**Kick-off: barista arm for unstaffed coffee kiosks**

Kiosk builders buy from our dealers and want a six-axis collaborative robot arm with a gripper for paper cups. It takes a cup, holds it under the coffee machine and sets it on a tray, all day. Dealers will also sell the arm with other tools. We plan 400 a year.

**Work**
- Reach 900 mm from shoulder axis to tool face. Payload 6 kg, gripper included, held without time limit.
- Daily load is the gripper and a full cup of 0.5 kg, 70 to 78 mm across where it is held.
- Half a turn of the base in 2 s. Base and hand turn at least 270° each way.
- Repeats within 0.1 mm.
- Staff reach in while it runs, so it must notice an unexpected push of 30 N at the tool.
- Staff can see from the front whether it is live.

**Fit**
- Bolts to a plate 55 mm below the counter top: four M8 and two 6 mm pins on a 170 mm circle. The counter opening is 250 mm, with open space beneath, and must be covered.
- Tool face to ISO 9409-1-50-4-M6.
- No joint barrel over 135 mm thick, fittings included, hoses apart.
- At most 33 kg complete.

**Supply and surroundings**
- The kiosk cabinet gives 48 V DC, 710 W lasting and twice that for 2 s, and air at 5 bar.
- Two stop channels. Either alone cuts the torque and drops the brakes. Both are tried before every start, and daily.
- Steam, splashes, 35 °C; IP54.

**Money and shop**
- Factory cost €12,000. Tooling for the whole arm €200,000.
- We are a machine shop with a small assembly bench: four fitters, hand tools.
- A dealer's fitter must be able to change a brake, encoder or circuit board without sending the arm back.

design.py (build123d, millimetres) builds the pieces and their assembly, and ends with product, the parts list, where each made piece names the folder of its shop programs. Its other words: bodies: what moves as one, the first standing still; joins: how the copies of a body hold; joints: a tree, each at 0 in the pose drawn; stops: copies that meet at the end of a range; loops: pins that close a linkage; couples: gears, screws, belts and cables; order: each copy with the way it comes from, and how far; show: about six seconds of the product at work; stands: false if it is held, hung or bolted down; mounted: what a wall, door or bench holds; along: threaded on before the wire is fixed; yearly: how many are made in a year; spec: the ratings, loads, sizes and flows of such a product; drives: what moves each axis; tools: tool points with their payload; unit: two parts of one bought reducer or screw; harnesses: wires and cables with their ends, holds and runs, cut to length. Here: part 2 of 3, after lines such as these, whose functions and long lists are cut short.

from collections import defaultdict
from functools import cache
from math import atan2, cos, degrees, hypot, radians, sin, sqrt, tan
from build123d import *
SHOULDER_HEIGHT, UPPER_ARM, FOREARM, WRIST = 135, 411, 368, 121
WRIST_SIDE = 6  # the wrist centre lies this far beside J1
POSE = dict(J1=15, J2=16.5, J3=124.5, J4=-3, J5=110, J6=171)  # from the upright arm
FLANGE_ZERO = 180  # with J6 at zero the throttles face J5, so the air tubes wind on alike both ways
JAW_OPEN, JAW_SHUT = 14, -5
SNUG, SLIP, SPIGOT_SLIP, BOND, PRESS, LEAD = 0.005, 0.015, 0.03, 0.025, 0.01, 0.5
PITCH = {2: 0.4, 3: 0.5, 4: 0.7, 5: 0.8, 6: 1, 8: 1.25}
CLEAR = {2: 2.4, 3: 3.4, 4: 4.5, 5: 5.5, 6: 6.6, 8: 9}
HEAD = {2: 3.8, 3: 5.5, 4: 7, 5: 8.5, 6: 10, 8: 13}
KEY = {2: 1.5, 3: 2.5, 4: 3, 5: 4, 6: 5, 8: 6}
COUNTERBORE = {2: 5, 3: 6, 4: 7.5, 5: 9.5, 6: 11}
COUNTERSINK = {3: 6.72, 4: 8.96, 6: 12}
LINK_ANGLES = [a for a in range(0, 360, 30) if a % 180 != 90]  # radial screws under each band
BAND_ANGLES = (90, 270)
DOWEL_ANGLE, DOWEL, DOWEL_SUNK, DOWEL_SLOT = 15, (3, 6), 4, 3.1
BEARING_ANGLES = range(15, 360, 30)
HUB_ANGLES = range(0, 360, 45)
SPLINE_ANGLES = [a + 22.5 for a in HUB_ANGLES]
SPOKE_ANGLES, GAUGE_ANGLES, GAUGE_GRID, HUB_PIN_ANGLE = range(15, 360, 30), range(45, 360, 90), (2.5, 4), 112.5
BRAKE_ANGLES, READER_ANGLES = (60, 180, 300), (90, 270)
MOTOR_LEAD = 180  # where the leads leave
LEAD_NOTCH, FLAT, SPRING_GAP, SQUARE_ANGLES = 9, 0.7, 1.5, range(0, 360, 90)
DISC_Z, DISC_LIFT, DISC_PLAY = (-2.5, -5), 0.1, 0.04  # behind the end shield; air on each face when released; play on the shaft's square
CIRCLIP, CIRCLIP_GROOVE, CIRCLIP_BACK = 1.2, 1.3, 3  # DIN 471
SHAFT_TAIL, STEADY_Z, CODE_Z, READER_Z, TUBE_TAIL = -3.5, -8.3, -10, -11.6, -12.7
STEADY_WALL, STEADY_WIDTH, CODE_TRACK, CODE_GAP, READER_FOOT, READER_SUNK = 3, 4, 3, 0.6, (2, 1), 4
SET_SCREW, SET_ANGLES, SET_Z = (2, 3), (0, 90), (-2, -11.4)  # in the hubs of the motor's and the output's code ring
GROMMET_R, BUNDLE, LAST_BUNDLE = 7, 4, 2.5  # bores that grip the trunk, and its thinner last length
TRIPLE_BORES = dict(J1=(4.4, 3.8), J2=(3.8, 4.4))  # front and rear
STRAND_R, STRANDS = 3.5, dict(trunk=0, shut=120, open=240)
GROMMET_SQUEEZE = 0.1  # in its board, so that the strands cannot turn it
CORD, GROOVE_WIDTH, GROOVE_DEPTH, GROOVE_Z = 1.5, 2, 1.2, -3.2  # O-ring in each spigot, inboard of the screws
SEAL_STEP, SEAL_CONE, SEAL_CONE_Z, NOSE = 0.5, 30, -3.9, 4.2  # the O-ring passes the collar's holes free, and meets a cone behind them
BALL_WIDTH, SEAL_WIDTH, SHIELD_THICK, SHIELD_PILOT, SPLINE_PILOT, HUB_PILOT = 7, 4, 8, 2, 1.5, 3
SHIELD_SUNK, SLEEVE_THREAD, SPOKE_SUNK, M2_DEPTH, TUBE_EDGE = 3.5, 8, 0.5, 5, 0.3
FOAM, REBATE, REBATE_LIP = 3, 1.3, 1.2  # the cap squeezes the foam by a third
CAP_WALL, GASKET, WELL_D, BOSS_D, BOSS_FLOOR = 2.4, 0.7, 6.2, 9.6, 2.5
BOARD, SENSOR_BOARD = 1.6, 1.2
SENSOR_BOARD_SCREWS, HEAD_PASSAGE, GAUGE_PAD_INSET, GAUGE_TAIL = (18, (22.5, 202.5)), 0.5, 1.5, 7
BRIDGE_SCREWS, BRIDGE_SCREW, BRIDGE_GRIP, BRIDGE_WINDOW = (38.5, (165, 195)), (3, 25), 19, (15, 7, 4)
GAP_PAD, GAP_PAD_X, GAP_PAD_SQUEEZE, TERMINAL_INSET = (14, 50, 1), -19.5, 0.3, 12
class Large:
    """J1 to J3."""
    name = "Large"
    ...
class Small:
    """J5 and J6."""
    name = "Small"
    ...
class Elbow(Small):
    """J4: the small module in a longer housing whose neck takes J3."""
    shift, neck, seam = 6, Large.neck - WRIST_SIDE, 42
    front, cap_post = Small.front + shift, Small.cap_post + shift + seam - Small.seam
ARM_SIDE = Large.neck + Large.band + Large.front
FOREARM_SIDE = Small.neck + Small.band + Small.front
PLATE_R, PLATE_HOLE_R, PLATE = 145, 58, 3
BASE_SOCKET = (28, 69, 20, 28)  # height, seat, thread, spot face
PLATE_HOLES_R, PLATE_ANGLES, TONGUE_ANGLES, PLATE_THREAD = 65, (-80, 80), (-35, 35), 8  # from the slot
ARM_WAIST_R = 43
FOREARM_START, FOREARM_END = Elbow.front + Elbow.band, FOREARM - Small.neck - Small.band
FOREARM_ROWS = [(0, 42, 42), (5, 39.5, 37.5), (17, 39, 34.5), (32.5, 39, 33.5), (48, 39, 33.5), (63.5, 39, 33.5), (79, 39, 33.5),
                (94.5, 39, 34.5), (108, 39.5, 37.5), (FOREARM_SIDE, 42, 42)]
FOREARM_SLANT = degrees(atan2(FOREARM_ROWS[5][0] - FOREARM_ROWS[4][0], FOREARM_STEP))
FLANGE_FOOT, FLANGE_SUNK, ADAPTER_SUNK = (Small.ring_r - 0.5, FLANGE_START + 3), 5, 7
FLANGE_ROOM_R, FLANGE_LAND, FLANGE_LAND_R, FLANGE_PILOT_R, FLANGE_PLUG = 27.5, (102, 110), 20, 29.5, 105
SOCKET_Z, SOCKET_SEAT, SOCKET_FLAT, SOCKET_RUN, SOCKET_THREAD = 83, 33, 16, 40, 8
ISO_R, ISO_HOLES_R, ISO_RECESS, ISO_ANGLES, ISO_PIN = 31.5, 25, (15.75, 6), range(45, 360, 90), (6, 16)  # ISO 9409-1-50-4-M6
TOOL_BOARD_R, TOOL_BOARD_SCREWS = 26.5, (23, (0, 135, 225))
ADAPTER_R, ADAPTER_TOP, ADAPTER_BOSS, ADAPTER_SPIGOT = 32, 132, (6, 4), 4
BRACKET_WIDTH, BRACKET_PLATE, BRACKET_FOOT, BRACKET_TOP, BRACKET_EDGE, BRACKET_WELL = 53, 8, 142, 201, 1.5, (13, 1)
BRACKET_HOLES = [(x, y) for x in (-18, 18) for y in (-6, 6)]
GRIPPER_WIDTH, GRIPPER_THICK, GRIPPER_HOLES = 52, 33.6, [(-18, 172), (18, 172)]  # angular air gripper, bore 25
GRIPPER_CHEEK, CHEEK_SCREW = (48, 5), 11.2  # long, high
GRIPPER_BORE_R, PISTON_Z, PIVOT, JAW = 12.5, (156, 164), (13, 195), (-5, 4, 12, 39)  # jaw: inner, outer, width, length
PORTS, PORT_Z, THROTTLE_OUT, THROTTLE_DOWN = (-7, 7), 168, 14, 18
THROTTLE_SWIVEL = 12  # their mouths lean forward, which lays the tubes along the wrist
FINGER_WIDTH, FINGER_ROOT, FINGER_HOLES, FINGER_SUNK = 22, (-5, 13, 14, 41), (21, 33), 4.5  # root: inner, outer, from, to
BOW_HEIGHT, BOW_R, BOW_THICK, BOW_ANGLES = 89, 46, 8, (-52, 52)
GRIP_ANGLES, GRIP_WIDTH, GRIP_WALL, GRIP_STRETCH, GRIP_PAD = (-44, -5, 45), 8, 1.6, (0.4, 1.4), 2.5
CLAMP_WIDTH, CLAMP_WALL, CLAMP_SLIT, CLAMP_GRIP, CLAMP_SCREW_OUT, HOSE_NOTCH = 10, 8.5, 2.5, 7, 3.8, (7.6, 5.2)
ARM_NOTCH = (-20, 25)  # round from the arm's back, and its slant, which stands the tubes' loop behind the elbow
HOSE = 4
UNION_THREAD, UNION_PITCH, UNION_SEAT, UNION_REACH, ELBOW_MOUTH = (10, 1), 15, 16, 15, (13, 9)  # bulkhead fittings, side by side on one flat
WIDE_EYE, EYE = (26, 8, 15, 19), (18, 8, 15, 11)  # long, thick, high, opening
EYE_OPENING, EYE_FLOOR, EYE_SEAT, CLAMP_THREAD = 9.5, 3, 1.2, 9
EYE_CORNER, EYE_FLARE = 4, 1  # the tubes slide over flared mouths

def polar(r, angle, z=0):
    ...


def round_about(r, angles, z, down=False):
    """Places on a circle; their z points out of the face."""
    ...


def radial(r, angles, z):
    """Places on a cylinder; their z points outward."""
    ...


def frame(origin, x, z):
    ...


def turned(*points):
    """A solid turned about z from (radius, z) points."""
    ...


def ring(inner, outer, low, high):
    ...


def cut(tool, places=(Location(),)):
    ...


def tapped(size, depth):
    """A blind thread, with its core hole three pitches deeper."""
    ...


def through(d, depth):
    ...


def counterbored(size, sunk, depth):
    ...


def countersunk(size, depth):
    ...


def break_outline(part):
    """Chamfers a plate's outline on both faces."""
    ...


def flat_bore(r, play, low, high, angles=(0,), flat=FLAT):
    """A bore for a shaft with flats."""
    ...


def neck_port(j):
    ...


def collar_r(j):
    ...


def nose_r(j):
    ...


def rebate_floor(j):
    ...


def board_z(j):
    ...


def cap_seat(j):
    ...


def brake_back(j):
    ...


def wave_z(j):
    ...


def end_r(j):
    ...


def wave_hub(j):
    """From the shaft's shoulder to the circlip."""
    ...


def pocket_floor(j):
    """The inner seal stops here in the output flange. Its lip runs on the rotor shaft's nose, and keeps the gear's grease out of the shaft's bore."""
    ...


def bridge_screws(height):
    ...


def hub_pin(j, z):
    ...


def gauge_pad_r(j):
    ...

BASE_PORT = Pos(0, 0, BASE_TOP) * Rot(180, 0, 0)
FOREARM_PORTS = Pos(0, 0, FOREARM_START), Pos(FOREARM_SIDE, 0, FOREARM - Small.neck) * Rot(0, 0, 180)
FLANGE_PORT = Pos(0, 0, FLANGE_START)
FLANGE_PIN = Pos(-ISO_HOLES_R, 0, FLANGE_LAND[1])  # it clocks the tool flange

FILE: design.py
def adapter_outline():
    """From the gripper's side, and from the flange's."""
    boss, top, nose, low = ADAPTER_BOSS[0] - SLIP, ADAPTER_TOP + ADAPTER_BOSS[1], ISO_RECESS[0] - SLIP, WRIST - ADAPTER_SPIGOT
    return ([(boss - LEAD, top), (boss, top - LEAD), (boss, ADAPTER_TOP), (ADAPTER_R - 1, ADAPTER_TOP), (ADAPTER_R, ADAPTER_TOP - 1)],
            [(nose - LEAD, low), (nose, low + LEAD), (nose, WRIST), (ADAPTER_R - 1, WRIST), (ADAPTER_R, WRIST + 1)])


def make_adapter():
    upper, lower = adapter_outline()
    with BuildPart() as part:
        add(turned((0, upper[0][1]), *upper, *lower[::-1], (0, lower[0][1])))
        cut(counterbored(6, ADAPTER_SUNK, 12), round_about(ISO_HOLES_R, ISO_ANGLES, ADAPTER_TOP))
        cut(through(ISO_PIN[0], 12), round_about(ISO_HOLES_R, [0], ADAPTER_TOP))
        cut(through(4, 12), [Pos(x, y, ADAPTER_TOP) for x, y in BRACKET_HOLES])
    return part.part


def make_gripper_bracket():
    back, front = GRIPPER_THICK / 2, -GRIPPER_THICK / 2 - BRACKET_PLATE
    with BuildPart() as part:
        with BuildSketch(Plane.YZ):
            Polygon((front, ADAPTER_TOP), (back, ADAPTER_TOP), (back, BRACKET_FOOT), (-back, BRACKET_FOOT), (-back, BRACKET_TOP), (front, BRACKET_TOP), align=None)
        extrude(amount=BRACKET_WIDTH / 2, both=True)
        chamfer(part.faces().sort_by(Axis.Y)[0].edges(), BRACKET_EDGE)
        cut(through(*BRACKET_WELL), [Pos(x, front, z) * Rot(90, 0, 0) for x, z in GRIPPER_HOLES])
        cut(countersunk(6, 9), [Pos(x, front + BRACKET_WELL[1], z) * Rot(90, 0, 0) for x, z in GRIPPER_HOLES])
        cut(countersunk(4, 11), [Pos(x, y, BRACKET_FOOT) for x, y in BRACKET_HOLES])
        cut(through(2 * ADAPTER_BOSS[0], 11), [Pos(0, 0, BRACKET_FOOT)])
    return part.part


def on_bow(r, angle):
    x, y, _ = polar(r, angle)
    return x - PIVOT[0], y + BOW_HEIGHT


def finger_outline():
    """About the jaw's pivot, with the jaw upright: the bow then lies round a cup on the gripper's axis."""
    inner, outer, low, high = FINGER_ROOT
    (start, tip), near, far = BOW_ANGLES, BOW_R - BOW_THICK / 2, BOW_R + BOW_THICK / 2
    with BuildSketch() as outline:
        with BuildLine():
            Polyline(on_bow(near, start), (inner, high + 2), (inner, low), (outer, low), (outer, high), on_bow(far, start))
            ThreePointArc(on_bow(far, start), on_bow(far, 0), on_bow(far, tip))
            TangentArc(on_bow(far, tip), on_bow(near, tip), tangent=polar(1, tip + 90))
            ThreePointArc(on_bow(near, tip), on_bow(near, 0), on_bow(near, start))
        make_face()
        fillet(outline.vertices().sort_by_distance((outer, high))[0], 6)
    return outline.sketch


def make_finger():
    with BuildPart() as part:
        extrude(finger_outline(), FINGER_WIDTH / 2, both=True)
        break_outline(part)
        with Locations((JAW[1], FINGER_ROOT[2] - 1)):
            Box(12, 45, JAW[2] + 0.1, align=(Align.MAX, Align.MIN, Align.CENTER), mode=Mode.SUBTRACT)
        cut(counterbored(4, FINGER_SUNK, 10), [Pos(FINGER_ROOT[1], y) * Rot(0, 90, 0) for y in FINGER_HOLES])
    return part.part


def grip_section(pad):
    thick, wide = BOW_THICK - GRIP_STRETCH[0], FINGER_WIDTH - GRIP_STRETCH[1]
    with BuildSketch() as section:
        with Locations((-pad / 2, 0)):
            RectangleRounded(thick + 2 * GRIP_WALL + pad, wide + 2 * GRIP_WALL, GRIP_WALL)
        Rectangle(thick, wide, mode=Mode.SUBTRACT)
    return section.sketch


def grip_band(pad):
    """A silicone ring at its moulded size: it stretches over the bow."""
    with BuildPart() as part:
        extrude(grip_section(pad), GRIP_WIDTH)
    return part.part


def make_finger_band():
    return grip_band(0)


def make_finger_pad():
    """The bands at root and tip are thicker toward the cup: from 69 to 80 mm across, it lies on all four and cannot pivot."""
    return grip_band(GRIP_PAD)


# ================================================================ what guides the air tubes
SLANTED_NOTCH = Rot(0, 0, ARM_NOTCH[0]) * Pos(0, ARM_WAIST_R) * Rot(0, ARM_NOTCH[1], 0)


def notch_outline():
    with BuildSketch(mode=Mode.PRIVATE) as outline:
        RectangleRounded(HOSE_NOTCH[0], 2 * HOSE_NOTCH[1], 2.2)
    return outline.sketch


def clamp_outline(r, notch):
    with BuildSketch() as outline:
        Circle(r + CLAMP_WALL)
        Circle(r, mode=Mode.SUBTRACT)
        split(bisect_by=Plane.ZX.offset(CLAMP_SLIT / 2))
        if notch:
            cut(notch_outline(), [Pos(0, r)])
    return outline.sketch


def clamp_screws(r):
    return [Pos(side * (r + CLAMP_SCREW_OUT), CLAMP_SLIT / 2 + CLAMP_GRIP) * Rot(-90, 0, 0) for side in (-1, 1)]


def clamp_half(r, notch, slanted_notch=False):
    """Half of a split collar: the half with the tubes' notch takes the screw heads, the other the threads."""
    with BuildPart() as part:
        extrude(clamp_outline(r, notch and not slanted_notch), CLAMP_WIDTH / 2, both=True)
        break_outline(part)
        if slanted_notch:
            extrude(SLANTED_NOTCH * notch_outline(), CLAMP_WIDTH, both=True, mode=Mode.SUBTRACT)
        if notch:
            with BuildSketch(Plane.ZX.offset(CLAMP_SLIT / 2 + CLAMP_GRIP)):
                with GridLocations(1, 2 * (r + CLAMP_SCREW_OUT) + CLAMP_WALL, 1, 2):
                    SlotCenterToCenter(CLAMP_WALL, COUNTERBORE[3], rotation=90)  # the heads' wells open outward
            extrude(amount=r, mode=Mode.SUBTRACT)
            cut(through(CLEAR[3], CLAMP_GRIP + 1), clamp_screws(r))
        else:
            cut(tapped(3, CLAMP_THREAD), [p * Pos(0, 0, -CLAMP_GRIP) * Rot(180, 0, 0) for p in clamp_screws(r)])
    return part.part


def make_arm_clamp_back():
    return clamp_half(ARM_WAIST_R, True, slanted_notch=True)


def make_arm_clamp_front():
    return clamp_half(ARM_WAIST_R, False)


def make_forearm_clamp_top():
    return clamp_half(FOREARM_ROWS[4][2], True)


def make_forearm_clamp_bottom():
    return clamp_half(FOREARM_ROWS[4][2], False)


def eye_outline(j, size):
    long, _, high, opening = size
    with BuildSketch() as outline:
        with Locations((0, high)):
            RectangleRounded(long, 2 * high, 1, align=(Align.CENTER, Align.MAX))
        with Locations((0, -j.ring_r)):
            Circle(j.ring_r, mode=Mode.SUBTRACT)
        with Locations((0, EYE_FLOOR + EYE_OPENING / 2)):
            RectangleRounded(opening, EYE_OPENING, EYE_CORNER, mode=Mode.SUBTRACT)
    return outline.sketch


def tube_eye(j, size):
    """It sits on a band, under the band's screw, which goes in through the eye's top."""
    with BuildPart() as part:
        extrude(eye_outline(j, size), size[1] / 2, both=True)
        break_outline(part)
        chamfer([edge for face in part.faces().filter_by(Plane.XY) for edge in face.inner_wires()[0].edges()], EYE_FLARE)
        cut(counterbored(3, size[2] - EYE_SEAT, size[2] + 1), [Pos(0, size[2]) * Rot(-90, 0, 0)])
    return part.part


def make_wide_tube_eye():
    return tube_eye(Large, WIDE_EYE)


def make_tube_eye():
    return tube_eye(Small, EYE)


# ================================================================ bought parts
def hex_socket(key, top, depth):
    with BuildPart() as part:
        with BuildSketch(Plane.XY.offset(top)):
            RegularPolygon(key / 2, 6, major_radius=False)
        extrude(amount=-depth)
    return part.part


def shank(size, length):
    return (size / 2, 0.12 * size - length), (0.38 * size, -length), (0, -length)


def make_socket_screw(size, length):
    r = HEAD[size] / 2
    with BuildPart() as part:
        add(turned((0, size), (0.9 * r, size), (r, 0.9 * size), (r, 0), (size / 2, 0), *shank(size, length)))
        cut(hex_socket(KEY[size], size, 0.55 * size))
    return part.part


def make_button_screw(length):
    with BuildPart() as part:
        add(turned((0, 1.65), (1.3, 1.65), (2.6, 0.66), (2.85, 0.25), (2.85, 0), (1.5, 0), *shank(3, length)))
        cut(hex_socket(2, 1.65, 1))
    return part.part


def make_sunk_screw(size, length):
    r = COUNTERSINK[size] / 2
    with BuildPart() as part:
        add(turned((0, 0), (r, 0), (size / 2, size / 2 - r), *shank(size, length)))
        if size < 6:
            cut(hex_socket(KEY[size] - 0.5, 0, 0.44 * size))
        else:
            for plane in (Plane.XZ, Plane.YZ):
                with BuildSketch(plane):
                    Polygon((-3.4, 0), (-1, -3.2), (1, -3.2), (3.4, 0), align=None)
                extrude(amount=0.6, both=True, mode=Mode.SUBTRACT)
    return part.part


def make_set_screw(size, length):
    with BuildPart() as part:
        add(turned((0, 0), (size / 2, 0), *shank(size, length)))
        cut(hex_socket(0.9, 0, 1.2))
    return part.part


def make_circlip(j):
    """DIN 471, as it sits in its groove."""
    lugs = [polar(j.circlip_r + 2, 180 + a) for a in (-16, 16)]
    with BuildPart() as part:
        with BuildSketch(Plane.XY.offset(wave_hub(j)[1])):
            with Locations((0.6, 0)):
                Circle(j.circlip_r + 2.2)
            with Locations(*lugs):
                Circle(2.2)
                Circle(1, mode=Mode.SUBTRACT)
            Circle(j.circlip_r, mode=Mode.SUBTRACT)
            Rectangle(2 * j.circlip_r, 2.5, align=(Align.MAX, Align.CENTER), mode=Mode.SUBTRACT)
        extrude(amount=CIRCLIP)
    return part.part


def make_dowel(d, length):
    return turned((0, 0), (0.4 * d, 0), (d / 2, 0.1 * d), (d / 2, length - 0.1 * d), (0.4 * d, length), (0, length))


def make_spacer(length):
    """Hexagon spacer M3, male and female."""
    with BuildPart() as part:
        add(hex_socket(5, length, length))
        add(turned((0, 0), (1.5, 0), *shank(3, 6)))
        cut(ring(0, 1.5, length - 7, length))
    return part.part


def make_o_ring(bore_r):
    with BuildPart() as part:
        Torus(bore_r - CORD / 2, CORD / 2)
    return part.part


def make_lip_seal(inner, outer):
    return turned((outer, 0), (outer, SEAL_WIDTH), (inner + 0.8, SEAL_WIDTH), (inner - 0.1, 1.2), (inner + 0.7, 0.6), (inner + 1.6, SEAL_WIDTH - 1),
                  (outer - 0.8, SEAL_WIDTH - 1), (outer - 0.8, 0))


def make_ball_ring(j, outer):
    _, bore, outside = j.ball
    r, mid, seat = bore / 2 + 1.9 + 0.05 * outer, BALL_WIDTH / 2, (outside if outer else bore) / 2
    return turned((seat, 0), (r, 0), (r, mid - 1.8), (r + 1.5, mid), (r, mid + 1.8), (r, BALL_WIDTH), (seat, BALL_WIDTH))


def make_wave_spring(j):
    r, strip, count = j.ball[2] / 2, j.spring[0], 48
    heights = [(SPRING_GAP + 0.2 - strip) / 2 * cos(radians(4 * 360 * k / count)) - (SPRING_GAP + strip) / 2 for k in range(count)]
    rims = [Edge.make_spline([polar(rim, 360 * k / count, z) for k, z in enumerate(heights)], periodic=True, parameters=list(range(count + 1))) for rim in (r - 2.8, r - 0.3)]
    return Solid.extrude(Face.make_surface_from_curves(*rims), (0, 0, strip))


def make_steady_ring(j, outer):
    """A ring of the thin ball bearing that carries the cable tube's tail in the motor's code ring."""
    r, low, seat = j.tube_r + 1 + 0.05 * outer, brake_back(j) + STEADY_Z, j.tube_r + STEADY_WALL * outer
    mid, high = low + STEADY_WIDTH / 2, low + STEADY_WIDTH
    return turned((seat, low), (r, low), (r, mid - 1), (r + 1, mid), (r, mid + 1), (r, high), (seat, high))


def make_flexspline(j):
    z, top = j.gear_seat, j.spline_z[1] - 2.5
    with BuildPart() as part:
        add(turned((j.gear_r - SLIP, z), (j.gear_r - SLIP, z + j.gear_flange), (j.race_r + 1, z + j.gear_flange), (j.race_r + 1, z + 1.4),
                   (j.cup_r, z + 1.4), (j.cup_r, top), (j.cup_r - 0.7, top), (j.cup_r - 0.7, z + 0.8), (j.race_r + 1, z + 0.8), (j.race_r + 1, z)))
        cut(through(CLEAR[j.gear_screw[0]], 5), round_about(j.gear_holes_r, BEARING_ANGLES, z + j.gear_flange))
    return part.part


def make_circular_spline(j):
    (low, high), pilot = j.spline_z, j.cup_r + 2
    with BuildPart() as part:
        add(turned((j.cup_r + 0.1, low - 1.5), (pilot - SLIP, low - 1.5), (pilot - SLIP, low), (j.spline_r, low), (j.spline_r, high), (pilot, high),
                   (pilot, high - 2), (j.cup_r + 0.1, high - 2)))
        cut(through(CLEAR[j.spline_screw[0]], 11), round_about(j.spline_holes_r, SPLINE_ANGLES, high))
    return part.part


def make_wave_generator(j):
    """With two holes for a puller."""
    (low, high), (back, face), r, hub = wave_z(j), wave_hub(j), j.cup_r - 0.8, end_r(j) + 2
    with BuildPart() as part:
        add(turned((0, back), (hub, back), (hub, low), (r, low), (r, high), (r - 1.2, high), (r - 1.2, high - 1), (r - 5, high - 1), (r - 5, face), (0, face)))
        cut(flat_bore(end_r(j), 0, back, high, flat=j.wave_flat))
        cut(through(3, face - low + 1), round_about((hub + r - 5) / 2, (90, 270), face))
    return part.part


def make_roller_ring(j, outer):
    low = j.gear_seat + j.gear_flange
    mid, r = (low + j.race_top) / 2, j.race_r + 0.05 * outer
    race = (r, mid - 3), (r + 2.5, mid), (r, mid + 3)
    with BuildPart() as part:
        if outer:
            add(turned((r, low), *race, (r, j.race_top), (j.gear_r - SLIP, j.race_top), (j.gear_r - SLIP, low)))
            cut(through(CLEAR[j.gear_screw[0]], 20), round_about(j.gear_holes_r, BEARING_ANGLES, j.race_top))
        else:
            add(turned((r, low + 1), *race, (r, j.spline_z[0]), (j.cup_r + 2, j.spline_z[0]), (j.cup_r + 2, low + 1)))
            cut(through(j.spline_screw[0], 9), round_about(j.spline_holes_r, SPLINE_ANGLES, j.spline_z[0]))
    return part.part


def make_stator(j):
    """Eighteen wound teeth."""
    (low, high), inner, outer = j.stack_z, j.gap_r + 1, j.motor_r - 2
    with BuildPart() as part:
        add(ring(j.gap_r, j.motor_r - BOND, low, high))
        with BuildSketch(Plane.XY.offset(low - j.coil)):
            with PolarLocations((inner + outer) / 2, 18, MOTOR_LEAD):
                Rectangle(outer - inner, inner / 3)
        extrude(amount=high - low + 2 * j.coil)
    return part.part


def make_magnet_ring(j):
    """Sixteen poles."""
    low, high = j.stack_z
    with BuildPart() as part:
        with BuildSketch(Plane.XY.offset(low)):
            Circle(j.gap_r - 0.5)
            Circle(j.magnet_r, mode=Mode.SUBTRACT)
            with PolarLocations(j.gap_r - 0.5, 16):
                Rectangle(3, 1, mode=Mode.SUBTRACT)
        extrude(amount=high - low)
    return part.part


def make_brake(j):
    face, back, bore, pilot = j.sleeve_end - SHIELD_THICK, brake_back(j), j.ball[1] / 2 + 1.5, j.ball[2] / 2 - 3 - SLIP
    room, plate, armature = j.brake_holes_r - 3.5, face + DISC_Z[0] + DISC_LIFT, face + DISC_Z[1] - DISC_LIFT
    feet = round_about(j.brake_holes_r, READER_ANGLES, back, down=True)
    with BuildPart() as part:
        add(turned((bore, face + 1.5), (pilot, face + 1.5), (pilot, face), (j.brake_r, face), (j.brake_r, back), (bore + 2, back), (bore + 2, armature),
                   (room, armature), (room, plate), (bore + 2, plate), (bore + 2, face - 0.5), (bore, face - 0.5)))
        cut(counterbored(3, j.brake_length - j.brake_screw[1] + 6, 20), round_about(j.brake_holes_r, BRAKE_ANGLES, back, down=True))
        cut(through(2, 6), feet)
        cut(through(2 * (READER_FOOT[0] + SPIGOT_SLIP), READER_FOOT[1]), feet)
    return part.part


def make_brake_disc(j):
    """It floats on the shaft's square, so that the armature clamps it against the pressure plate and both faces rub."""
    face, hub, rim = j.sleeve_end - SHIELD_THICK, j.ball[1] / 2 + 2.5, j.brake_holes_r - 4.5
    front, back = (face + z for z in DISC_Z)
    with BuildPart() as part:
        add(turned((0, front + 0.5), (hub, front + 0.5), (hub, front), (rim, front), (rim, back), (hub, back), (hub, back - 5), (0, back - 5)))
        cut(flat_bore(end_r(j), DISC_PLAY, back - 5, face, SQUARE_ANGLES))
    return part.part


def set_screws(j, output):
    """Their tips bear on two flats of the shaft's square, or on the cable tube."""
    return radial((j.tube_r - SNUG if output else end_r(j) - FLAT) + SET_SCREW[1], SET_ANGLES, brake_back(j) + SET_Z[output])


def make_motor_code_ring(j):
    """Its hub is centred on the shaft's ground tail, and stops on the shaft's end."""
    hub, seat, floor, cup = j.ball[1] / 2 + 2.5, j.tube_r + STEADY_WALL - PRESS / 2, STEADY_Z + STEADY_WIDTH, j.code_r - CODE_TRACK
    outline = [(end_r(j) + LEAD, 4), (hub, 4), (hub, floor), (j.code_r, STEADY_Z + 1), (j.code_r, CODE_Z), (cup, CODE_Z), (cup, STEADY_Z), (seat, STEADY_Z), (seat, floor),
               (seat - 1, floor), (seat - 1, floor + 0.3), (j.shaft_bore_r, floor + 0.3), (j.shaft_bore_r, SHAFT_TAIL), (end_r(j), SHAFT_TAIL), (end_r(j), 4 - LEAD)]
    with BuildPart() as part:
        add(Pos(0, 0, brake_back(j)) * turned(*outline))
        cut(through(*SET_SCREW), set_screws(j, False))
    return part.part


def make_output_code_ring(j):
    """Its hub is centred on the ground cable tube, and a lip stops it on the tube's end."""
    hub, rim, web, lip, back = j.tube_r + SET_SCREW[1], j.code_r - CODE_TRACK - 0.8, STEADY_Z - 0.5, j.tube_r - j.tube_wall, TUBE_TAIL - 0.5
    outline = [(j.tube_r + 0.3, web), (rim, web), (rim, CODE_Z), (hub, CODE_Z), (hub, back), (lip, back), (lip, TUBE_TAIL), (j.tube_r, TUBE_TAIL), (j.tube_r, web - 0.3)]
    with BuildPart() as part:
        add(Pos(0, 0, brake_back(j)) * turned(*outline))
        cut(through(SET_SCREW[0], SET_SCREW[1] + 0.5), set_screws(j, True))
    return part.part


def reader_r(j):
    return j.brake_holes_r + 2.5


def make_encoder_head(j):
    """It reads both rings all round, which cancels their run-out; its feet stand in two seats of the brake."""
    z, (foot_r, sunk) = brake_back(j), READER_FOOT
    feet = round_about(j.brake_holes_r, READER_ANGLES, z + READER_Z, down=True)
    with BuildPart() as part:
        add(ring(j.tube_r + SET_SCREW[1] + 0.5, reader_r(j), z + READER_Z, z + CODE_Z - CODE_GAP))
        with Locations(*feet):
            Box(9, 2 * foot_r + 0.4, -READER_Z, align=(Align.CENTER, Align.CENTER, Align.MAX))
        add([foot * ring(0, foot_r, READER_Z - sunk, 0) for foot in feet])
        cut(counterbored(2, READER_SUNK, sunk - READER_Z), feet)
    return part.part


def make_strain_gauge(j):
    """A full bridge on one foil, folded over a spoke: half on each flank, at the root and at half the spoke's height.
    Four such spokes at right angles cancel tilt, side force and the gear's ripple. The tail lies under the sensor board's pads, and insulates them from the spoke."""
    (low, high), (long, tall) = j.hub_z, GAUGE_GRID
    middle, foot = j.hub_r + j.window_corner - 0.3 + long / 2, (low + high - SPOKE_SUNK - tall) / 2
    with BuildPart() as part:
        with BuildSketch(Plane.YZ.offset(middle)):
            with Locations((0, foot)):
                Rectangle(j.spoke + 0.4, high - foot, align=(Align.CENTER, Align.MIN))
                Rectangle(j.spoke, high - foot - 0.2, align=(Align.CENTER, Align.MIN), mode=Mode.SUBTRACT)
        extrude(amount=long / 2, both=True)
        with BuildSketch(Plane.XY.offset(high)):
            with Locations(((middle + gauge_pad_r(j)) / 2, 0)):
                Rectangle(abs(middle - gauge_pad_r(j)) + long, GAUGE_TAIL)
        extrude(amount=-0.2)
    return part.part

def make_gap_pad():
    """At its free thickness: the drive board squeezes it."""
    with BuildPart() as part:
        Box(*GAP_PAD, align=(Align.CENTER, Align.CENTER, Align.MAX))
    return part.part


def make_lamp_ring():
    return ring(24, 30, 0, 1.8)


def make_panel_socket(thread, key, length, reach):
    """A round socket with its hexagon on z = 0 and its mounting thread below."""
    with BuildPart() as part:
        add(hex_socket(key, 0.2 * key, 0.2 * key))
        add(ring(0, thread / 2, -reach, length))
        cut(through(thread / 10, 3), round_about(0.28 * thread, HUB_ANGLES, length))
    return part.part


def make_socket_cap():
    return turned((4, 0), (5.2, 0), (5.2, 6), (4.2, 7), (0, 7), (0, 5), (4, 5))


def make_button():
    return turned((0, -8), (4, -8), (4, 0), (5.5, 0), (5.5, 1), (4.5, 1.8), (3, 1.8), (3, 3), (0, 3))


def make_grommet(bore, panel, triple=False):
    """Split, and narrower than the bundle, which it grips once it sits in its board."""
    r, out, lip_high = GROMMET_R + GROMMET_SQUEEZE * triple, GROMMET_R + 1, 1.2
    with BuildPart() as part:
        add(turned((0, -lip_high), (out, -lip_high), (out, 0), (r, 0), (r, panel), (out, panel), (out, panel + lip_high), (0, panel + lip_high)))
        cut(ring(0, bore / 2, -lip_high, panel + lip_high), round_about(STRAND_R, STRANDS.values(), 0) if triple else [Location()])
    return part.part


def bulkhead(top):
    """A push-in fitting with its hexagon on z = 0; the inner mouth is in the end of its thread."""
    r = UNION_THREAD[0] / 2
    with BuildPart() as part:
        add(turned((0, -UNION_REACH), (r - 1, -UNION_REACH), (r - 1, 2 - UNION_REACH), (r, 3 - UNION_REACH), (r, 0), (4.4, 0), (4.4, top - 1), (3.4, top), (0, top)))
        add(hex_socket(12, 3, 3))
    return part.part


def make_air_inlet():
    return bulkhead(9)


def make_air_outlet():
    """Its elbow swivels, and points toward -x."""
    long, high = ELBOW_MOUTH
    with BuildPart() as part:
        add(bulkhead(high + 5.5))
        add(Pos(0, 0, high) * Rot(0, -90, 0) * turned((0, 0), (4.1, 0), (4.1, long - 3), (3, long - 3), (3, long - 1.5), (4, long - 1.5), (4, long), (0, long)))
    return part.part


PIN_Z = PIVOT[1] + PIVOT[0] * tan(radians(JAW_OPEN))
STROKE = PIN_Z - PIVOT[1] - PIVOT[0] * tan(radians(JAW_SHUT))
CHEEK_THREADS = round_about(CHEEK_SCREW, (90, 270), BRACKET_TOP)
CHEEK_SEAT = Pos(0, -CHEEK_SCREW, BRACKET_TOP + GRIPPER_CHEEK[1] - 0.2)


def make_gripper_body():
    with BuildPart() as part:
        with BuildSketch(Plane.XY.offset(BRACKET_FOOT)):
            RectangleRounded(GRIPPER_WIDTH, GRIPPER_THICK, 1.5)
            with GridLocations(GRIPPER_WIDTH, 26, 2, 2):
                Rectangle(6, 2.5, mode=Mode.SUBTRACT)  # switch grooves
        extrude(amount=BRACKET_TOP - BRACKET_FOOT)
        with Locations((0, 0, BRACKET_TOP)):
            Box(GRIPPER_WIDTH, JAW[2] + 0.1, 36, mode=Mode.SUBTRACT)
        cut(ring(0, GRIPPER_BORE_R, PISTON_Z[0] - STROKE, PISTON_Z[1]))
        cut(ring(0, 5, PISTON_Z[1], BRACKET_TOP))
        with Locations(*[Pos(side * PIVOT[0], 0, PIVOT[1]) * Rot(90, 0, 0) for side in (-1, 1)]):
            Cylinder(2, JAW[2] + 2)
        cut(through(6, 14), [Pos(x, -GRIPPER_THICK / 2, z) * Rot(90, 0, 0) for x, z in GRIPPER_HOLES])
        cut(through(5, 5), [Pos(-GRIPPER_WIDTH / 2, y, PORT_Z) * Rot(0, -90, 0) for y in PORTS])
        cut(through(3, 7), CHEEK_THREADS)
    return part.part


def make_gripper_cheek():
    """The dark arched cover on the body's top, one each side of the jaws."""
    half, high = GRIPPER_CHEEK[0] / 2, GRIPPER_CHEEK[1]
    with BuildPart() as part:
        with BuildSketch(Plane.XZ.offset(JAW[2] / 2 + 0.3)):
            with BuildLine():
                arch = ThreePointArc((-half, BRACKET_TOP + 1), (0, BRACKET_TOP + high), (half, BRACKET_TOP + 1))
                Polyline(arch @ 0, (-half, BRACKET_TOP), (half, BRACKET_TOP), arch @ 1)
            make_face()
        extrude(amount=(GRIPPER_THICK - JAW[2]) / 2 - 1)
        cut(countersunk(3, high), [CHEEK_SEAT])
    return part.part


def make_gripper_piston():
    with BuildPart() as part:
        add(turned((0, PISTON_Z[0]), (GRIPPER_BORE_R - 0.03, PISTON_Z[0]), (GRIPPER_BORE_R - 0.03, PISTON_Z[1]), (4.97, PISTON_Z[1]), (4.97, PIN_Z - 9), (0, PIN_Z - 9)))
        with Locations((0, 0, PIN_Z - 4)):
            Box(6, 2.8, 13)
        with Locations(Pos(0, 0, PIN_Z) * Rot(90, 0, 0)):
            Cylinder(1.5, JAW[2])
    return part.part


def make_gripper_jaw():
    inner, outer, width, length = JAW
    with BuildPart() as part:
        with BuildSketch():
            Circle(6)
            Polygon((inner, 0), (outer, 0), (outer, length), (inner, length), align=None)
        extrude(amount=width / 2, both=True)
        with BuildSketch(Plane.XY.offset(1.5)):
            Rectangle(PIVOT[0] + 3, 8, align=(Align.MAX, Align.CENTER))
            with Locations((-PIVOT[0] - 2, 0)):
                SlotCenterToCenter(5, 3.06, mode=Mode.SUBTRACT)
        extrude(amount=width / 2 - 1.5)
        Cylinder(2.03, width, mode=Mode.SUBTRACT)
        cut(through(4, 10), [Pos(outer, y) * Rot(0, 90, 0) for y in FINGER_HOLES])
    return part.part


def make_throttle():
    """Elbow speed controller M5: its stem along z, its push-in mouth toward -x."""
    with BuildPart() as part:
        add(turned((0, -4), (2.5, -4), (2.5, 0), (3.5, 0), (3.5, 9), (4.8, 9), (4.8, 19), (2, 19), (2, 20.5), (0, 20.5)))
        add(hex_socket(8, 8, 8))
        with BuildSketch(Plane.XY.offset(20.5)):
            Circle(4.8)
            with PolarLocations(5, 12):
                Circle(0.6, mode=Mode.SUBTRACT)
        extrude(amount=4.5)
        add(Pos(0, 0, THROTTLE_OUT) * Rot(0, -90, 0) * turned((0, 0), (4.4, 0), (4.4, THROTTLE_DOWN - 3), (3, THROTTLE_DOWN - 3), (3, THROTTLE_DOWN - 1.5),
                                                              (4.6, THROTTLE_DOWN - 1.5), (4.6, THROTTLE_DOWN), (0, THROTTLE_DOWN)))
    return part.part


SHOULDER = Pos(0, 0, SHOULDER_HEIGHT)
BASE = Rot(0, 0, -POSE["J1"])
UPPER = SHOULDER * Rot(-POSE["J2"], 0, 0) * Pos(-ARM_SIDE, 0, 0)
ELBOW = UPPER * Pos(ARM_SIDE - WRIST_SIDE, 0, UPPER_ARM) * Rot(POSE["J3"], 0, 0)
FORE = ELBOW * Rot(0, 0, POSE["J4"])
HAND = FORE * Pos(0, 0, FOREARM) * Rot(-POSE["J5"], 0, 0)
TOOL = HAND * Rot(0, 0, POSE["J6"] - FLANGE_ZERO)
HOUSING = dict(J1=SHOULDER * frame((0, 0, 0), (-1, 0, 0), (0, 0, -1)), J2=UPPER * frame((0, 0, 0), (0, 0, 1), (1, 0, 0)),
               J3=UPPER * frame((0, 0, UPPER_ARM), (0, 0, -1), (1, 0, 0)), J4=ELBOW * Rot(0, 0, 180),
               J5=FORE * frame((FOREARM_SIDE, 0, FOREARM), (0, 0, -1), (-1, 0, 0)), J6=HAND)
SHELL = dict(J1=Large, J2=Large, J3=Large, J4=Elbow, J5=Small, J6=Small)
SIZE = {axis: Large if shell is Large else Small for axis, shell in SHELL.items()}
MODULE = {axis: HOUSING[axis] * Pos(0, 0, shell.shift) for axis, shell in SHELL.items()}
DRIVE = {axis: at * Pos(0, 0, board_z(SIZE[axis])) * Rot(180, 0, 0) for axis, at in MODULE.items()}
PORT = dict(J1=BASE * BASE_PORT, J2=HOUSING["J1"] * neck_port(Large), J3=HOUSING["J4"] * neck_port(Elbow), J4=FORE * FOREARM_PORTS[0],
            J5=HOUSING["J6"] * neck_port(Small), J6=TOOL * FLANGE_PORT)  # what each output is screwed into
FRONT_GROMMET = {axis: PORT[axis] * Pos(0, 0, j.hub_z[1] - j.front - j.band) * Rot(0, 0, 180) for axis, j in SIZE.items()}  # in line with the rear one at mid-travel
LINKS = ["base", "shoulder", "upper arm", "elbow", "forearm", "wrist", "flange"]
CARRIER = dict(J1="shoulder", J2="upper arm", J3="upper arm", J4="elbow", J5="forearm", J6="wrist")
OUTPUT = dict(J1="base", J2="shoulder", J3="elbow", J4="forearm", J5="wrist", J6="flange")
ARM_CLAMP = UPPER * Pos(0, 0, UPPER_ARM / 2)
FOREARM_CLAMP = FORE * Pos((FOREARM_ROWS[4][0] + FOREARM_ROWS[5][0]) / 2, 0, (FOREARM_START + FOREARM_END) / 2) * Rot(0, FOREARM_SLANT, 0)
JAWS = {f"{side} jaw": TOOL * Rot(0, 0, turn) * Pos(PIVOT[0], 0, PIVOT[1]) * Rot(0, JAW_OPEN, 0) * Rot(90, 0, 0) for side, turn in (("right", 0), ("left", 180))}
THROTTLES = [TOOL * Pos(-GRIPPER_WIDTH / 2, y, PORT_Z) * Rot(0, -90, THROTTLE_SWIVEL) for y in PORTS]


def point(place, x=0, y=0, z=0):
    return [round(v, 3) for v in (place * Pos(x, y, z)).position]


def move(place, x=0, y=0, z=0):
    return [round(v, 3) for v in (place * Pos(x, y, z)).position - place.position]


def way(place, x=0, y=0, z=0):
    return [round(v, 6) for v in ((place * Pos(x, y, z)).position - place.position).normalized()]


# ================================================================ list of pieces
WHITE, WHITE_PLASTIC, SILVER, STEEL = "#f1f1ee paint", "#f1f1ee plastic", "aluminium", "steel"
CAST, ALLOY, STRONG = "aluminium A356", "aluminium 6061-T6", "aluminium 7075-T6"
PIECES, PLACES, BODIES, JOINS, NAMED = {}, defaultdict(list), defaultdict(list, {link: [] for link in LINKS}), [], {}


def made(name, material, finish, folder=None, **more):
    PIECES[name] = {"folder": (folder or name).lower().replace(" ", "_"), "material": material, "finish": finish, **more}


def bought(name, sold_as, material, finish, grams, **more):
    PIECES[name] = {"bought": sold_as, "material": material, "finish": finish, "grams": grams, **more}


def threads(size, length, places=(Location(),), male=False, pitch=None):
    return [{"male": male, "d": size, "pitch": pitch or PITCH[size], "from": point(p), "to": point(p, z=-length)} for p in places]


for piece in ("Base", "Large housing", "Elbow housing", "Wrist housing", "Upper arm", "Forearm"):
    made(piece, CAST, WHITE)
for piece in ("Large cap", "Small cap", "Lamp cap", "Lamp lid", "Large band", "Small band"):
    made(piece, "PC-ABS", WHITE_PLASTIC)
for piece in ("Flange body", "Adapter", "Gripper bracket", "Finger", "Arm clamp back", "Arm clamp front", "Forearm clamp top", "Forearm clamp bottom",
              "Wide tube eye", "Tube eye", "Heat bridge"):
    made(piece, ALLOY, SILVER)
for piece in ("Large drive board", "Small drive board", "Large sensor board", "Small sensor board", "Tool board"):
    made(piece, "FR4", "green plastic")
made("Light ring", "PC", "#aeb8ba plastic")
made("Tool flange", STRONG, SILVER)
made("Base lid", "aluminium 5052-H32", SILVER)
made("Base gasket", "foam", "dark grey plastic")
made("Counter plate", "stainless steel 304", "stainless steel")
made("Plate tongue", "stainless steel 304", "stainless steel")
made("Finger band", "silicone", "#e6e2d4 plastic")
made("Finger pad", "silicone", "#e6e2d4 plastic")
for j in (Large, Small):
    size, grams = j.name, j.grams
    made(f"{size} silver band", "PC-ABS", "#9a9da0 plastic", f"{size} band")
    made(f"{size} gasket", "foam", "dark grey plastic")
    made(f"{size} rotor shaft", "steel C45", STEEL)
    made(f"{size} cable tube", "stainless steel 304", "stainless steel")
    made(f"{size} output flange", "steel C45", "blackened steel")
    made(f"{size} end shield", ALLOY, SILVER)
    made(f"{size} torque sensor", STRONG, SILVER)
    rollers = f"crossed roller bearing {2 * j.cup_r + 4:g}x{2 * j.gear_r}x{j.race_top - j.gear_seat - j.gear_flange:g}"
    gear = f"strain wave reducer SHG-{j.gear}-100-2SO, size {j.gear}, ratio 100, one unit with its own sealed {rollers}"
    motor = f"frameless brushless servo motor {2 * j.motor_r:.0f} mm, 48 V, {j.motor_nm} N m" + ", with a 10k NTC thermistor in its winding" * (j is Large)
    brake = f"spring-applied holding brake {j.brake_nm} N m, 48 V 6 W"
    encoder = f"dual absolute magnetic ring encoder {2 * j.code_r:.0f} mm, 20 bit, 3.3 V"
    bought(f"{size} flexspline", gear, "steel", STEEL, grams["flex"])
    bought(f"{size} circular spline", gear, "steel", STEEL, grams["spline"])
    bought(f"{size} wave generator", gear, "steel", STEEL, grams["wave"])
    bought(f"{size} main bearing outer ring", gear, "steel", STEEL, grams["outer"])
    bought(f"{size} main bearing inner ring", gear, "steel", STEEL, grams["inner"],
           threads=threads(j.spline_screw[0], 9, round_about(j.spline_holes_r, SPLINE_ANGLES, j.spline_z[0])))
    bought(f"{size} stator", motor, "steel", "copper", grams["stator"])
    bought(f"{size} rotor", motor, "steel", "blackened steel", grams["magnets"])
    bought(f"{size} brake", brake, "steel", "zinc steel", grams["brake"],
           threads=threads(2, 5, round_about(j.brake_holes_r, READER_ANGLES, brake_back(j) + READER_FOOT[1], True)))
    bought(f"{size} brake disc", brake, "steel", "blackened steel", grams["disc"])
    bought(f"{size} encoder head", encoder, "FR4", "black plastic", 9)
    bought(f"{size} motor code ring", encoder, "steel", "blackened steel", grams["code"], threads=threads(SET_SCREW[0], SET_SCREW[1] - FLAT, set_screws(j, False)))
    bought(f"{size} output code ring", encoder, "steel", "blackened steel", j.tube_r, threads=threads(*SET_SCREW, set_screws(j, True)))
    bought(f"{size} rotor seal", f"lip seal {j.ball[1]}x{2 * j.seal_r}x{SEAL_WIDTH} NBR", "rubber NBR", "black rubber", 2)
    bought(f"{size} inner seal", f"lip seal {2 * j.track_r}x{2 * j.inner_seal_r}x{SEAL_WIDTH} NBR", "rubber NBR", "black rubber", 1.5)
    bought(f"{size} joint seal", f"lip seal {2 * j.spigot_r:.0f}x{2 * (j.gear_r + SEAL_STEP):.0f}x{SEAL_WIDTH} NBR", "rubber NBR", "black rubber", 4)
    bought(f"{size} wave spring", f"wave spring washer for ball bearing {j.ball[0]}, {j.spring[1]} N at {SPRING_GAP} mm", "spring steel", STEEL, 1, flexible=True)
    for half in ("inner", "outer"):
        bought(f"{size} tube bearing {half} ring", f"ball bearing {j.steady}ZZ, {2 * j.tube_r:.0f}x{2 * (j.tube_r + STEADY_WALL):.0f}x{STEADY_WIDTH}", "steel", STEEL, 2)
    bought(f"{size} circlip", f"circlip DIN 471 {2 * end_r(j):.0f}x{CIRCLIP}", "spring steel", "blackened steel", 1.5, flexible=True)
    bought(f"{size} hub pin", f"hardened dowel pin ISO 8734 {j.hub_pin[0]}x{j.hub_pin[1]}", "steel", STEEL, round(j.hub_pin[0] ** 2 * j.hub_pin[1] / 162, 1))
    PIECES[f"{size} rotor bearing inner ring"] = PIECES[f"{size} rotor bearing outer ring"] = {"bought": f"BEARING {j.ball[0]}"}
    PIECES[f"{size} O-ring"] = {"bought": f"ORING {2 * (nose_r(j) - CORD):.0f}x{CORD}"}
    bought(f"{size} strain gauge", "foil strain gauge, full bridge 1 kOhm", "PET", "#c8862a plastic", 0.1)
for length in {Large.post, Large.cap_post, Small.post, Small.cap_post, Elbow.cap_post}:
    bought(f"Spacer {length}", f"hexagon spacer M3x{length}, male and female", "steel", "zinc steel", length / 6,
           threads=threads(3, 6, male=True) + threads(3, 7, [Pos(0, 0, length)]))
GRIPPER = "angular pneumatic gripper, double-acting cylinder bore 25 mm, 5 bar"
bought("Gripper body", GRIPPER, "aluminium", SILVER, 210,
       threads=threads(6, 14, [Pos(x, -GRIPPER_THICK / 2, z) * Rot(90, 0, 0) for x, z in GRIPPER_HOLES]) + threads(5, 5, [TOOL.inverse() * p for p in THROTTLES]) +
       threads(3, 7, CHEEK_THREADS))
bought("Gripper cheek", GRIPPER, "steel", "blackened steel", 13)
bought("Gripper piston", GRIPPER, "steel", STEEL, 30)
bought("Gripper jaw", GRIPPER, "steel", "blackened steel", 38, threads=threads(4, JAW[1] - JAW[0], [Pos(JAW[1], y) * Rot(0, 90, 0) for y in FINGER_HOLES]))
bought("Throttle", "elbow speed controller M5, push-in fitting 4 mm", "PBT-GF30", "#e4e0d6 plastic", 7, threads=threads(5, 4, male=True))
bought("Thermal pad", "soft insulating thermal gap pad {}x{}x{}, 5 W/mK, adhesive on one side".format(*GAP_PAD), "silicone", "#8fa3b8 plastic", 2)
bought("Lamp ring", "self-adhesive COB LED ring 60 mm, 12 V 1 W", "FR4", "#f2e9b0 plastic", 4)
bought("Base socket", "M23 panel socket, 8 pins (3 + PE + 4), 28 A, thread M20", "brass", "chrome", 55, threads=threads(BASE_SOCKET[2], 10, male=True, pitch=1.5))
bought("Tool socket", "M8 panel socket, 8 pins, with leads", "brass", "chrome", 6, threads=threads(SOCKET_THREAD, 7, male=True, pitch=0.5))
bought("Socket cap", "dust cap for an M8 socket", "PA6", "black plastic", 0.4)
bought("Guiding button", "sealed push button 8 mm, 24 V, with leads", "steel", "chrome", 4, threads=threads(SOCKET_THREAD, 8, male=True, pitch=0.5))
PIECES["Flange O-ring"] = {"bought": f"ORING {2 * (FLANGE_LAND_R - CORD):.0f}x{CORD}"}
for piece, kind in (("Air inlet", "union"), ("Air outlet", "elbow")):
    bought(piece, "push-in bulkhead {} for {} mm tube, sealant-coated thread M{}x{}".format(kind, HOSE, *UNION_THREAD), "brass", "chrome", 10,
           threads=threads(UNION_THREAD[0], UNION_REACH - 3, male=True, pitch=UNION_THREAD[1]))
for piece, panel in (("Drive grommet", BOARD), ("Sensor grommet", SENSOR_BOARD)):
    for bore in TRIPLE_BORES["J1"]:
        bought(f"{piece} 3x{bore}", f"split multi-cable grommet {2 * GROMMET_R} mm with three {bore} mm bores, for a {panel} mm panel", "rubber", "black rubber", 1)
    for bore in (BUNDLE, LAST_BUNDLE):
        bought(f"{piece} {bore}", f"split strain-relief grommet {2 * GROMMET_R}x{bore} for a {panel} mm panel", "rubber", "black rubber", 1)

# Socket screws are of class 12.9.
SCREWS = {"Socket screw": "ISO4762", "Countersunk screw": "ISO10642", "Button screw": "ISO7380", "Set screw": "ISO4026",
          "Cross screw": "cross-recessed countersunk screw ISO7046"}


# ================================================================ copies, in their order of assembly
def copies(piece, body, *places):
    first = len(PLACES[piece]) + 1
    PLACES[piece] += places
    names = [f"{piece}-{first + k}" for k in range(len(places))]
    BODIES[body] += names
    return names


def step(names, direction, travel=120):
    return {"put": names, "from": direction, "travel": travel}


def screws(kind, size, body, places):
    """Those by bands and caps have a nylon patch, which spares the PC-ABS and seals the holes that are tapped through."""
    piece = f"{kind} M{size[0]}x{size[1]}, {'thread lock' if kind == 'Socket screw' else 'nylon patch'}"
    PIECES[piece] = {"bought": f"{SCREWS[kind]} M{size[0]}x{size[1]}"}
    if kind != "Socket screw":
        PIECES[piece]["finish"] = "stainless steel"
    if kind == "Cross screw":
        PIECES[piece].update(material="stainless steel 304", grams=4, threads=threads(size[0], size[1] - 3, [Pos(0, 0, -3)], male=True))
    return copies(piece, body, *places)


def screw_step(kind, size, body, places):
    return step(screws(kind, size, body, places), way(places[0], z=1), 70)


def dowel_step(size, body, place, holder):
    piece = f"Dowel {size[0]}x{size[1]}"
    PIECES[piece] = {"bought": f"ISO2338 {size[0]}x{size[1]}"}
    pin = copies(piece, body, place)
    join(pin, holder, "press")
    return step(pin, way(place, z=1), 20)


def link_dowel(j, port, body, holder):
    """It stands in the spigot and clocks the link by the slot in its collar."""
    return dowel_step(DOWEL, body, port * radial(j.spigot_r - DOWEL_SUNK, [DOWEL_ANGLE], -j.screw_row)[0], holder)


def join(first, second, how):
    JOINS.extend([a, second[0], how] for a in first)


def heat_path(axis):
    at, body = MODULE[axis], CARRIER[axis]
    bridge, pad = copies("Heat bridge", body, at), copies("Thermal pad", body, DRIVE[axis] * Pos(GAP_PAD_X, 0, GAP_PAD_SQUEEZE))
    join(pad, bridge, "glue")
    return [step(bridge, way(at, z=-1)), screw_step("Socket screw", BRIDGE_SCREW, body, [at * p for p in bridge_screws(BRIDGE_GRIP)]), step(pad, way(at, z=-1))]


def joint_module(axis):
    """One joint, built on the bench: motor from the back, gear and torque sensor from the front, then brake, encoder and drive board."""
    j, at, board, body, output, rotor = SIZE[axis], MODULE[axis], DRIVE[axis], CARRIER[axis], OUTPUT[axis], f"{axis} rotor"
    out, front, back, shield_back = PORT[axis] * Pos(0, 0, -j.front - j.band), way(at, z=1), way(at, z=-1), j.sleeve_end - SHIELD_THICK

    def part(name, on, *places):
        NAMED[axis, name] = copies(f"{j.name} {name}", on, *places)
        return NAMED[axis, name]

    def circle(place, *pattern):
        return [place * p for p in round_about(*pattern)]

    def lock(on, place, output_side):
        return [{"put": screws("Set screw", SET_SCREW, on, [place * p]), "path": [move(place * p, z=14), move(at, z=-80)]} for p in set_screws(j, output_side)]

    case = NAMED[axis, "housing"] = copies({Large: "Large", Elbow: "Elbow", Small: "Wrist"}[SHELL[axis]] + " housing", body, HOUSING[axis])
    stator, magnets, shaft = part("stator", body, at), part("rotor", rotor, at), part("rotor shaft", rotor, at)
    steady = part("tube bearing outer ring", rotor, at) + part("tube bearing inner ring", output, out)
    pin = part("hub pin", output, out * hub_pin(j, j.hub_z[0] - j.hub_pin[1] / 2)[0])
    bores = [f"3x{bore}" for bore in TRIPLE_BORES[axis]] if axis in TRIPLE_BORES else [LAST_BUNDLE if axis == "J6" else BUNDLE] * 2
    grommets = NAMED[axis, "grommets"] = copies(f"Sensor grommet {bores[0]}", output, FRONT_GROMMET[axis]) + copies(f"Drive grommet {bores[1]}", body, board)
    seats = at * Pos(0, 0, j.floor_z), at * Pos(0, 0, j.sleeve_end + SHIELD_PILOT - BALL_WIDTH)
    inner, outer = part("rotor bearing inner ring", rotor, *seats), part("rotor bearing outer ring", body, *seats)
    rotor_seal, joint_seal = part("rotor seal", body, at * Pos(0, 0, j.gear_seat) * Rot(180, 0, 0)), part("joint seal", body, at * Pos(0, 0, j.front - 0.6) * Rot(180, 0, 0))
    wave, flange, tube, sensor = part("wave generator", rotor, at), part("output flange", output, out), part("cable tube", output, out), part("torque sensor", output, out)
    gauges, o_ring = part("strain gauge", output, *[out * Rot(0, 0, a) for a in GAUGE_ANGLES]), part("O-ring", output, PORT[axis] * Pos(0, 0, GROOVE_Z + GROOVE_WIDTH / 2))
    amplifier, inner_seal = part("sensor board", output, out * Pos(0, 0, j.hub_z[1])), part("inner seal", output, out * Pos(0, 0, pocket_floor(j) - SEAL_WIDTH))
    disc, motor_ring, output_ring = part("brake disc", rotor, at), part("motor code ring", rotor, at), part("output code ring", output, out)
    posts = NAMED[axis, "posts"] = copies(f"Spacer {j.post}", body, *circle(at, j.post_r, [0, *j.post_angles], shield_back, True))
    for first, second, how in ((stator, case, "glue"), (magnets, shaft, "glue"), (inner + wave, shaft, "press"), (rotor_seal + joint_seal, case, "press"),
                               (steady[:1], motor_ring, "press"), (tube, flange, "glue"), (pin + inner_seal, flange, "press"),
                               (gauges, sensor, "glue"), (gauges, amplifier, "solder")):
        join(first, second, how)  # only what stays together for life is glued: code rings, brake, gear and seals come off
    drive_board = part("drive board", body, board)
    if axis in TRIPLE_BORES:
        join(grommets[:1], amplifier, "press")
        join(grommets[1:], drive_board, "press")
    return {"group": axis, "steps": [
        {"put": case}, step(stator, back),
        {"group": rotor, "steps": [{"put": shaft}, step(magnets, back), step([inner[0], outer[0]], front), step([inner[1], outer[1]], back)]},
        step([f"@{rotor}"], back, 150), step(part("wave spring", body, seats[1]), back), step(part("end shield", body, at), back),
        screw_step("Socket screw", (3, 10), body, circle(at, j.shield_holes_r, j.shield_angles, shield_back + SHIELD_SUNK, True)),
        step(rotor_seal, front),
        step(part("flexspline", body, at) + part("main bearing outer ring", body, at) + part("main bearing inner ring", output, out) +
             part("circular spline", output, out), front),  # as the gear's maker has centred them
        screw_step("Socket screw", j.gear_screw, body, circle(at, j.gear_holes_r, BEARING_ANGLES, j.race_top)),
        step(wave, front), step(part("circlip", rotor, at), front),
        {"group": f"{axis} output", "steps": [{"put": flange}, step(inner_seal, back, 20), step(tube, back, 30), step(pin, front, 20)]},
        step([f"@{axis} output"], front, 150),
        screw_step("Socket screw", j.spline_screw, output, circle(out, j.spline_holes_r, SPLINE_ANGLES, j.hub_z[0] - 1 - j.spline_screw[0])),
        step(joint_seal, front),
        {"group": f"{axis} sensor", "steps": [
            {"put": sensor}, step(gauges, front, 30), step(amplifier, front, 30),
            screw_step("Socket screw", (2, 5), output, circle(out, *SENSOR_BOARD_SCREWS, j.hub_z[1] + SENSOR_BOARD)),
            step(o_ring, front, 30), link_dowel(j, PORT[axis], output, sensor)]},
        step([f"@{axis} sensor"], front, 40),  # calibrated
        screw_step("Socket screw", j.hub_screw, output, circle(out, j.hub_holes_r, HUB_ANGLES, j.hub_z[0] + j.hub_grip)),
        step(part("brake", body, at) + disc, back),
        screw_step("Socket screw", j.brake_screw, body, circle(at, j.brake_holes_r, BRAKE_ANGLES, shield_back - j.brake_screw[1] + 6, True)),
        {"group": f"{axis} code ring", "steps": [{"put": motor_ring}, step(steady, back, 20)]}, step([f"@{axis} code ring"], back), *lock(rotor, at, False),
        step(output_ring, back), *lock(output, out, True), step(part("encoder head", body, at), back),
        screw_step("Socket screw", (2, 12), body, circle(at, j.brake_holes_r, READER_ANGLES, brake_back(j) + READER_Z + READER_SUNK, True)),
        step(posts, back), *(heat_path(axis) if j is Large else []), step(drive_board, back),
        screw_step("Button screw", (3, 8), body, circle(at, j.post_r, [0], board_z(j) - BOARD, True)),
        step(copies(f"Spacer {SHELL[axis].cap_post}", body, *circle(at, j.post_r, j.post_angles, board_z(j) - BOARD, True)), back),
        step(grommets[:1], front, 20), step(grommets[1:], back, 20)]}


def fasten(j, port, body):
    return [{**screw_step("Countersunk screw", j.link_screw, body, [port * p]), "travel": 120 if j is Large else 50} for p in radial(collar_r(j), LINK_ANGLES, -j.screw_row)]


def couple(axis):
    steps = fasten(SIZE[axis], PORT[axis], OUTPUT[axis])
    NAMED[axis, "link screw"] = steps[-1]["put"][0]
    return steps


def dress_spigot(j, port, body, link):
    return [step(copies(f"{j.name} O-ring", body, port * Pos(0, 0, GROOVE_Z + GROOVE_WIDTH / 2)), way(port, z=1), 30), link_dowel(j, port, body, [link])]


def close_band(j, port, body, piece, eye=None, eye_angle=None):
    steps = []
    for angle in BAND_ANGLES:
        outside = port * radial(j.ring_r, [angle], -j.screw_row)[0]
        steps.append(step(copies(piece, body, port * Rot(0, 0, angle - 90)), way(outside, z=1), 70))
        if angle == eye_angle:
            place = outside * Rot(0, 0, 90) * Rot(90, 0, 0)
            EYES.append((copies(eye, body, place)[0], place))
            steps += [step([EYES[-1][0]], way(outside, z=1), 30), screw_step("Button screw", (3, 12), body, [outside * Pos(0, 0, EYE_SEAT)])]
        else:
            steps.append(screw_step("Countersunk screw", (3, j.link_screw[1]), body, [outside * Pos(0, 0, -0.15)]))
    return steps


def close_cap(axis):
    j, body = SIZE[axis], CARRIER[axis]
    at = HOUSING[axis] * Pos(0, 0, j.seam - SHELL[axis].seam)
    back = way(at, z=-1)
    seal = copies(f"{j.name} gasket", body, at * rebate_floor(j).location * Pos(0, 0, -FOAM))
    join(seal, NAMED[axis, "housing"], "glue")
    steps = [step(seal, back)]
    if axis in LAMPS:
        shell, light, lid = (copies(piece, body, at) for piece in ("Lamp cap", "Light ring", "Lamp lid"))
        lamp = copies("Lamp ring", body, LAMPS[axis])
        for first, second in ((lamp + light, lid), (shell, light)):
            join(first, second, "glue")
        steps += [{"group": f"{axis} lamp", "steps": [{"put": lid}, *[step(names, way(at, z=1), 60) for names in (lamp, light, shell)]]}, step([f"@{axis} lamp"], back)]
    else:
        steps.append(step(copies(f"{j.name} cap", body, at), back))
    return [*steps, screw_step("Button screw", (3, 8), body, [at * p for p in round_about(j.post_r, j.post_angles, cap_seat(j) - BOSS_FLOOR, True)])]


def flange_unit():
    up, down = way(TOOL, z=1), way(TOOL, z=-1)
    steps = [{"put": copies("Flange body", "flange", TOOL)},
             step(copies("Tool board", "flange", TOOL_BOARD), down, 60),
             screw_step("Socket screw", (2, 5), "flange", [TOOL * p for p in round_about(*TOOL_BOARD_SCREWS, FLANGE_LAND[0] - BOARD, True)]),
             step(copies("Guiding button", "flange", BUTTON), way(BUTTON, z=1), 20)]
    for seat in SOCKETS:
        socket, dust_cap = copies("Tool socket", "flange", seat), copies("Socket cap", "flange", seat * Pos(0, 0, 5))
        join(dust_cap, socket, "press")
        steps += [step(socket, way(seat, z=1), 20), step(dust_cap, way(seat, z=1), 20)]
    face, seal = copies("Tool flange", "flange", TOOL), copies("Flange O-ring", "flange", TOOL * Pos(0, 0, FLANGE_PLUG - GROOVE_Z - GROOVE_WIDTH / 2))
    steps.append(dowel_step(DOWEL, "flange", TOOL * FLANGE_PIN * Pos(0, 0, -DOWEL_SUNK), ["Flange body-1"]))
    steps += [{"group": "tool face", "steps": [{"put": face}, step(seal, down, 20)]}, step(["@tool face"], up, 30),
              screw_step("Socket screw", (3, 12), "flange", [TOOL * p for p in round_about(ISO_HOLES_R, SPLINE_ANGLES, WRIST - FLANGE_SUNK)])]
    return {"group": "flange unit", "steps": steps}


def gripper():
    up, sides = way(TOOL, z=1), (TOOL, TOOL * Rot(0, 0, 180))
    steps = [dowel_step(ISO_PIN, "flange", TOOL * Pos(ISO_HOLES_R, 0, FLANGE_LAND[1]), ["Tool flange-1"]),
             step(copies("Adapter", "flange", TOOL), up),
             screw_step("Socket screw", (6, 12), "flange", [TOOL * p for p in round_about(ISO_HOLES_R, ISO_ANGLES, ADAPTER_TOP - ADAPTER_SUNK)]),
             step(copies("Gripper bracket", "flange", TOOL), up),
             screw_step("Countersunk screw", (4, 20), "flange", [TOOL * Pos(x, y, BRACKET_FOOT) for x, y in BRACKET_HOLES]),
             step(copies("Gripper body", "flange", TOOL) + copies("Gripper cheek", "flange", *sides) + copies("Gripper piston", "piston", TOOL) +
                  [copies("Gripper jaw", *jaw)[0] for jaw in JAWS.items()], up),
             screw_step("Countersunk screw", (3, 10), "flange", [side * CHEEK_SEAT for side in sides]),
             screw_step("Cross screw", (6, 20), "flange", [TOOL * Pos(x, BRACKET_WELL[1] - GRIPPER_THICK / 2 - BRACKET_PLATE, z) * Rot(90, 0, 0) for x, z in GRIPPER_HOLES]),
             step(copies("Throttle", "flange", *THROTTLES), way(TOOL, x=-1), 30)]
    for body, jaw in JAWS.items():
        finger = copies("Finger", body, jaw)
        bands = [copies(piece, body, jaw * Pos(*on_bow(BOW_R, a)) * Rot(0, 0, a) * Rot(90, 0, 0) * Pos(0, 0, -GRIP_WIDTH / 2))[0]
                 for piece, a in zip(("Finger pad", "Finger band", "Finger pad"), GRIP_ANGLES)]
        join(bands, finger, "press")  # stretched on over the tip
        steps += [step(finger, way(jaw, x=1), 40),
                  screw_step("Socket screw", (4, 12), body, [jaw * Pos(FINGER_ROOT[1] - FINGER_SUNK, y) * Rot(0, 90, 0) for y in FINGER_HOLES]),
                  *[{**step([band], way(jaw, z=1), 40), "turn": {"at": point(jaw, *on_bow(0, 0)), "axis": way(jaw, z=1), "angle": BOW_ANGLES[1] + 15 - a}}
                    for band, a in zip(bands, GRIP_ANGLES)]]
    return steps


def tube_clamp(at, r, body, link, notched, plain):
    halves = copies(notched, body, at), copies(plain, body, at * Rot(0, 0, 180))
    join(halves[0] + halves[1], [link], "clamp")
    return [step(halves[1], way(at, y=-1), 70), step(halves[0], way(at, y=1), 70), screw_step("Socket screw", (3, 16), body, [at * p for p in clamp_screws(r)])]


def cover_base(piece, side, angles):
    return [step(copies(piece, "base", COUNTER), way(COUNTER, x=side), 220),
            *[{"put": screws("Countersunk screw", (3, 10), "base", [COUNTER * Pos(*polar(PLATE_HOLES_R, a, PLATE))]),
               "path": [[0, 0, 20], move(COUNTER, *polar(120, a))]} for a in angles]]
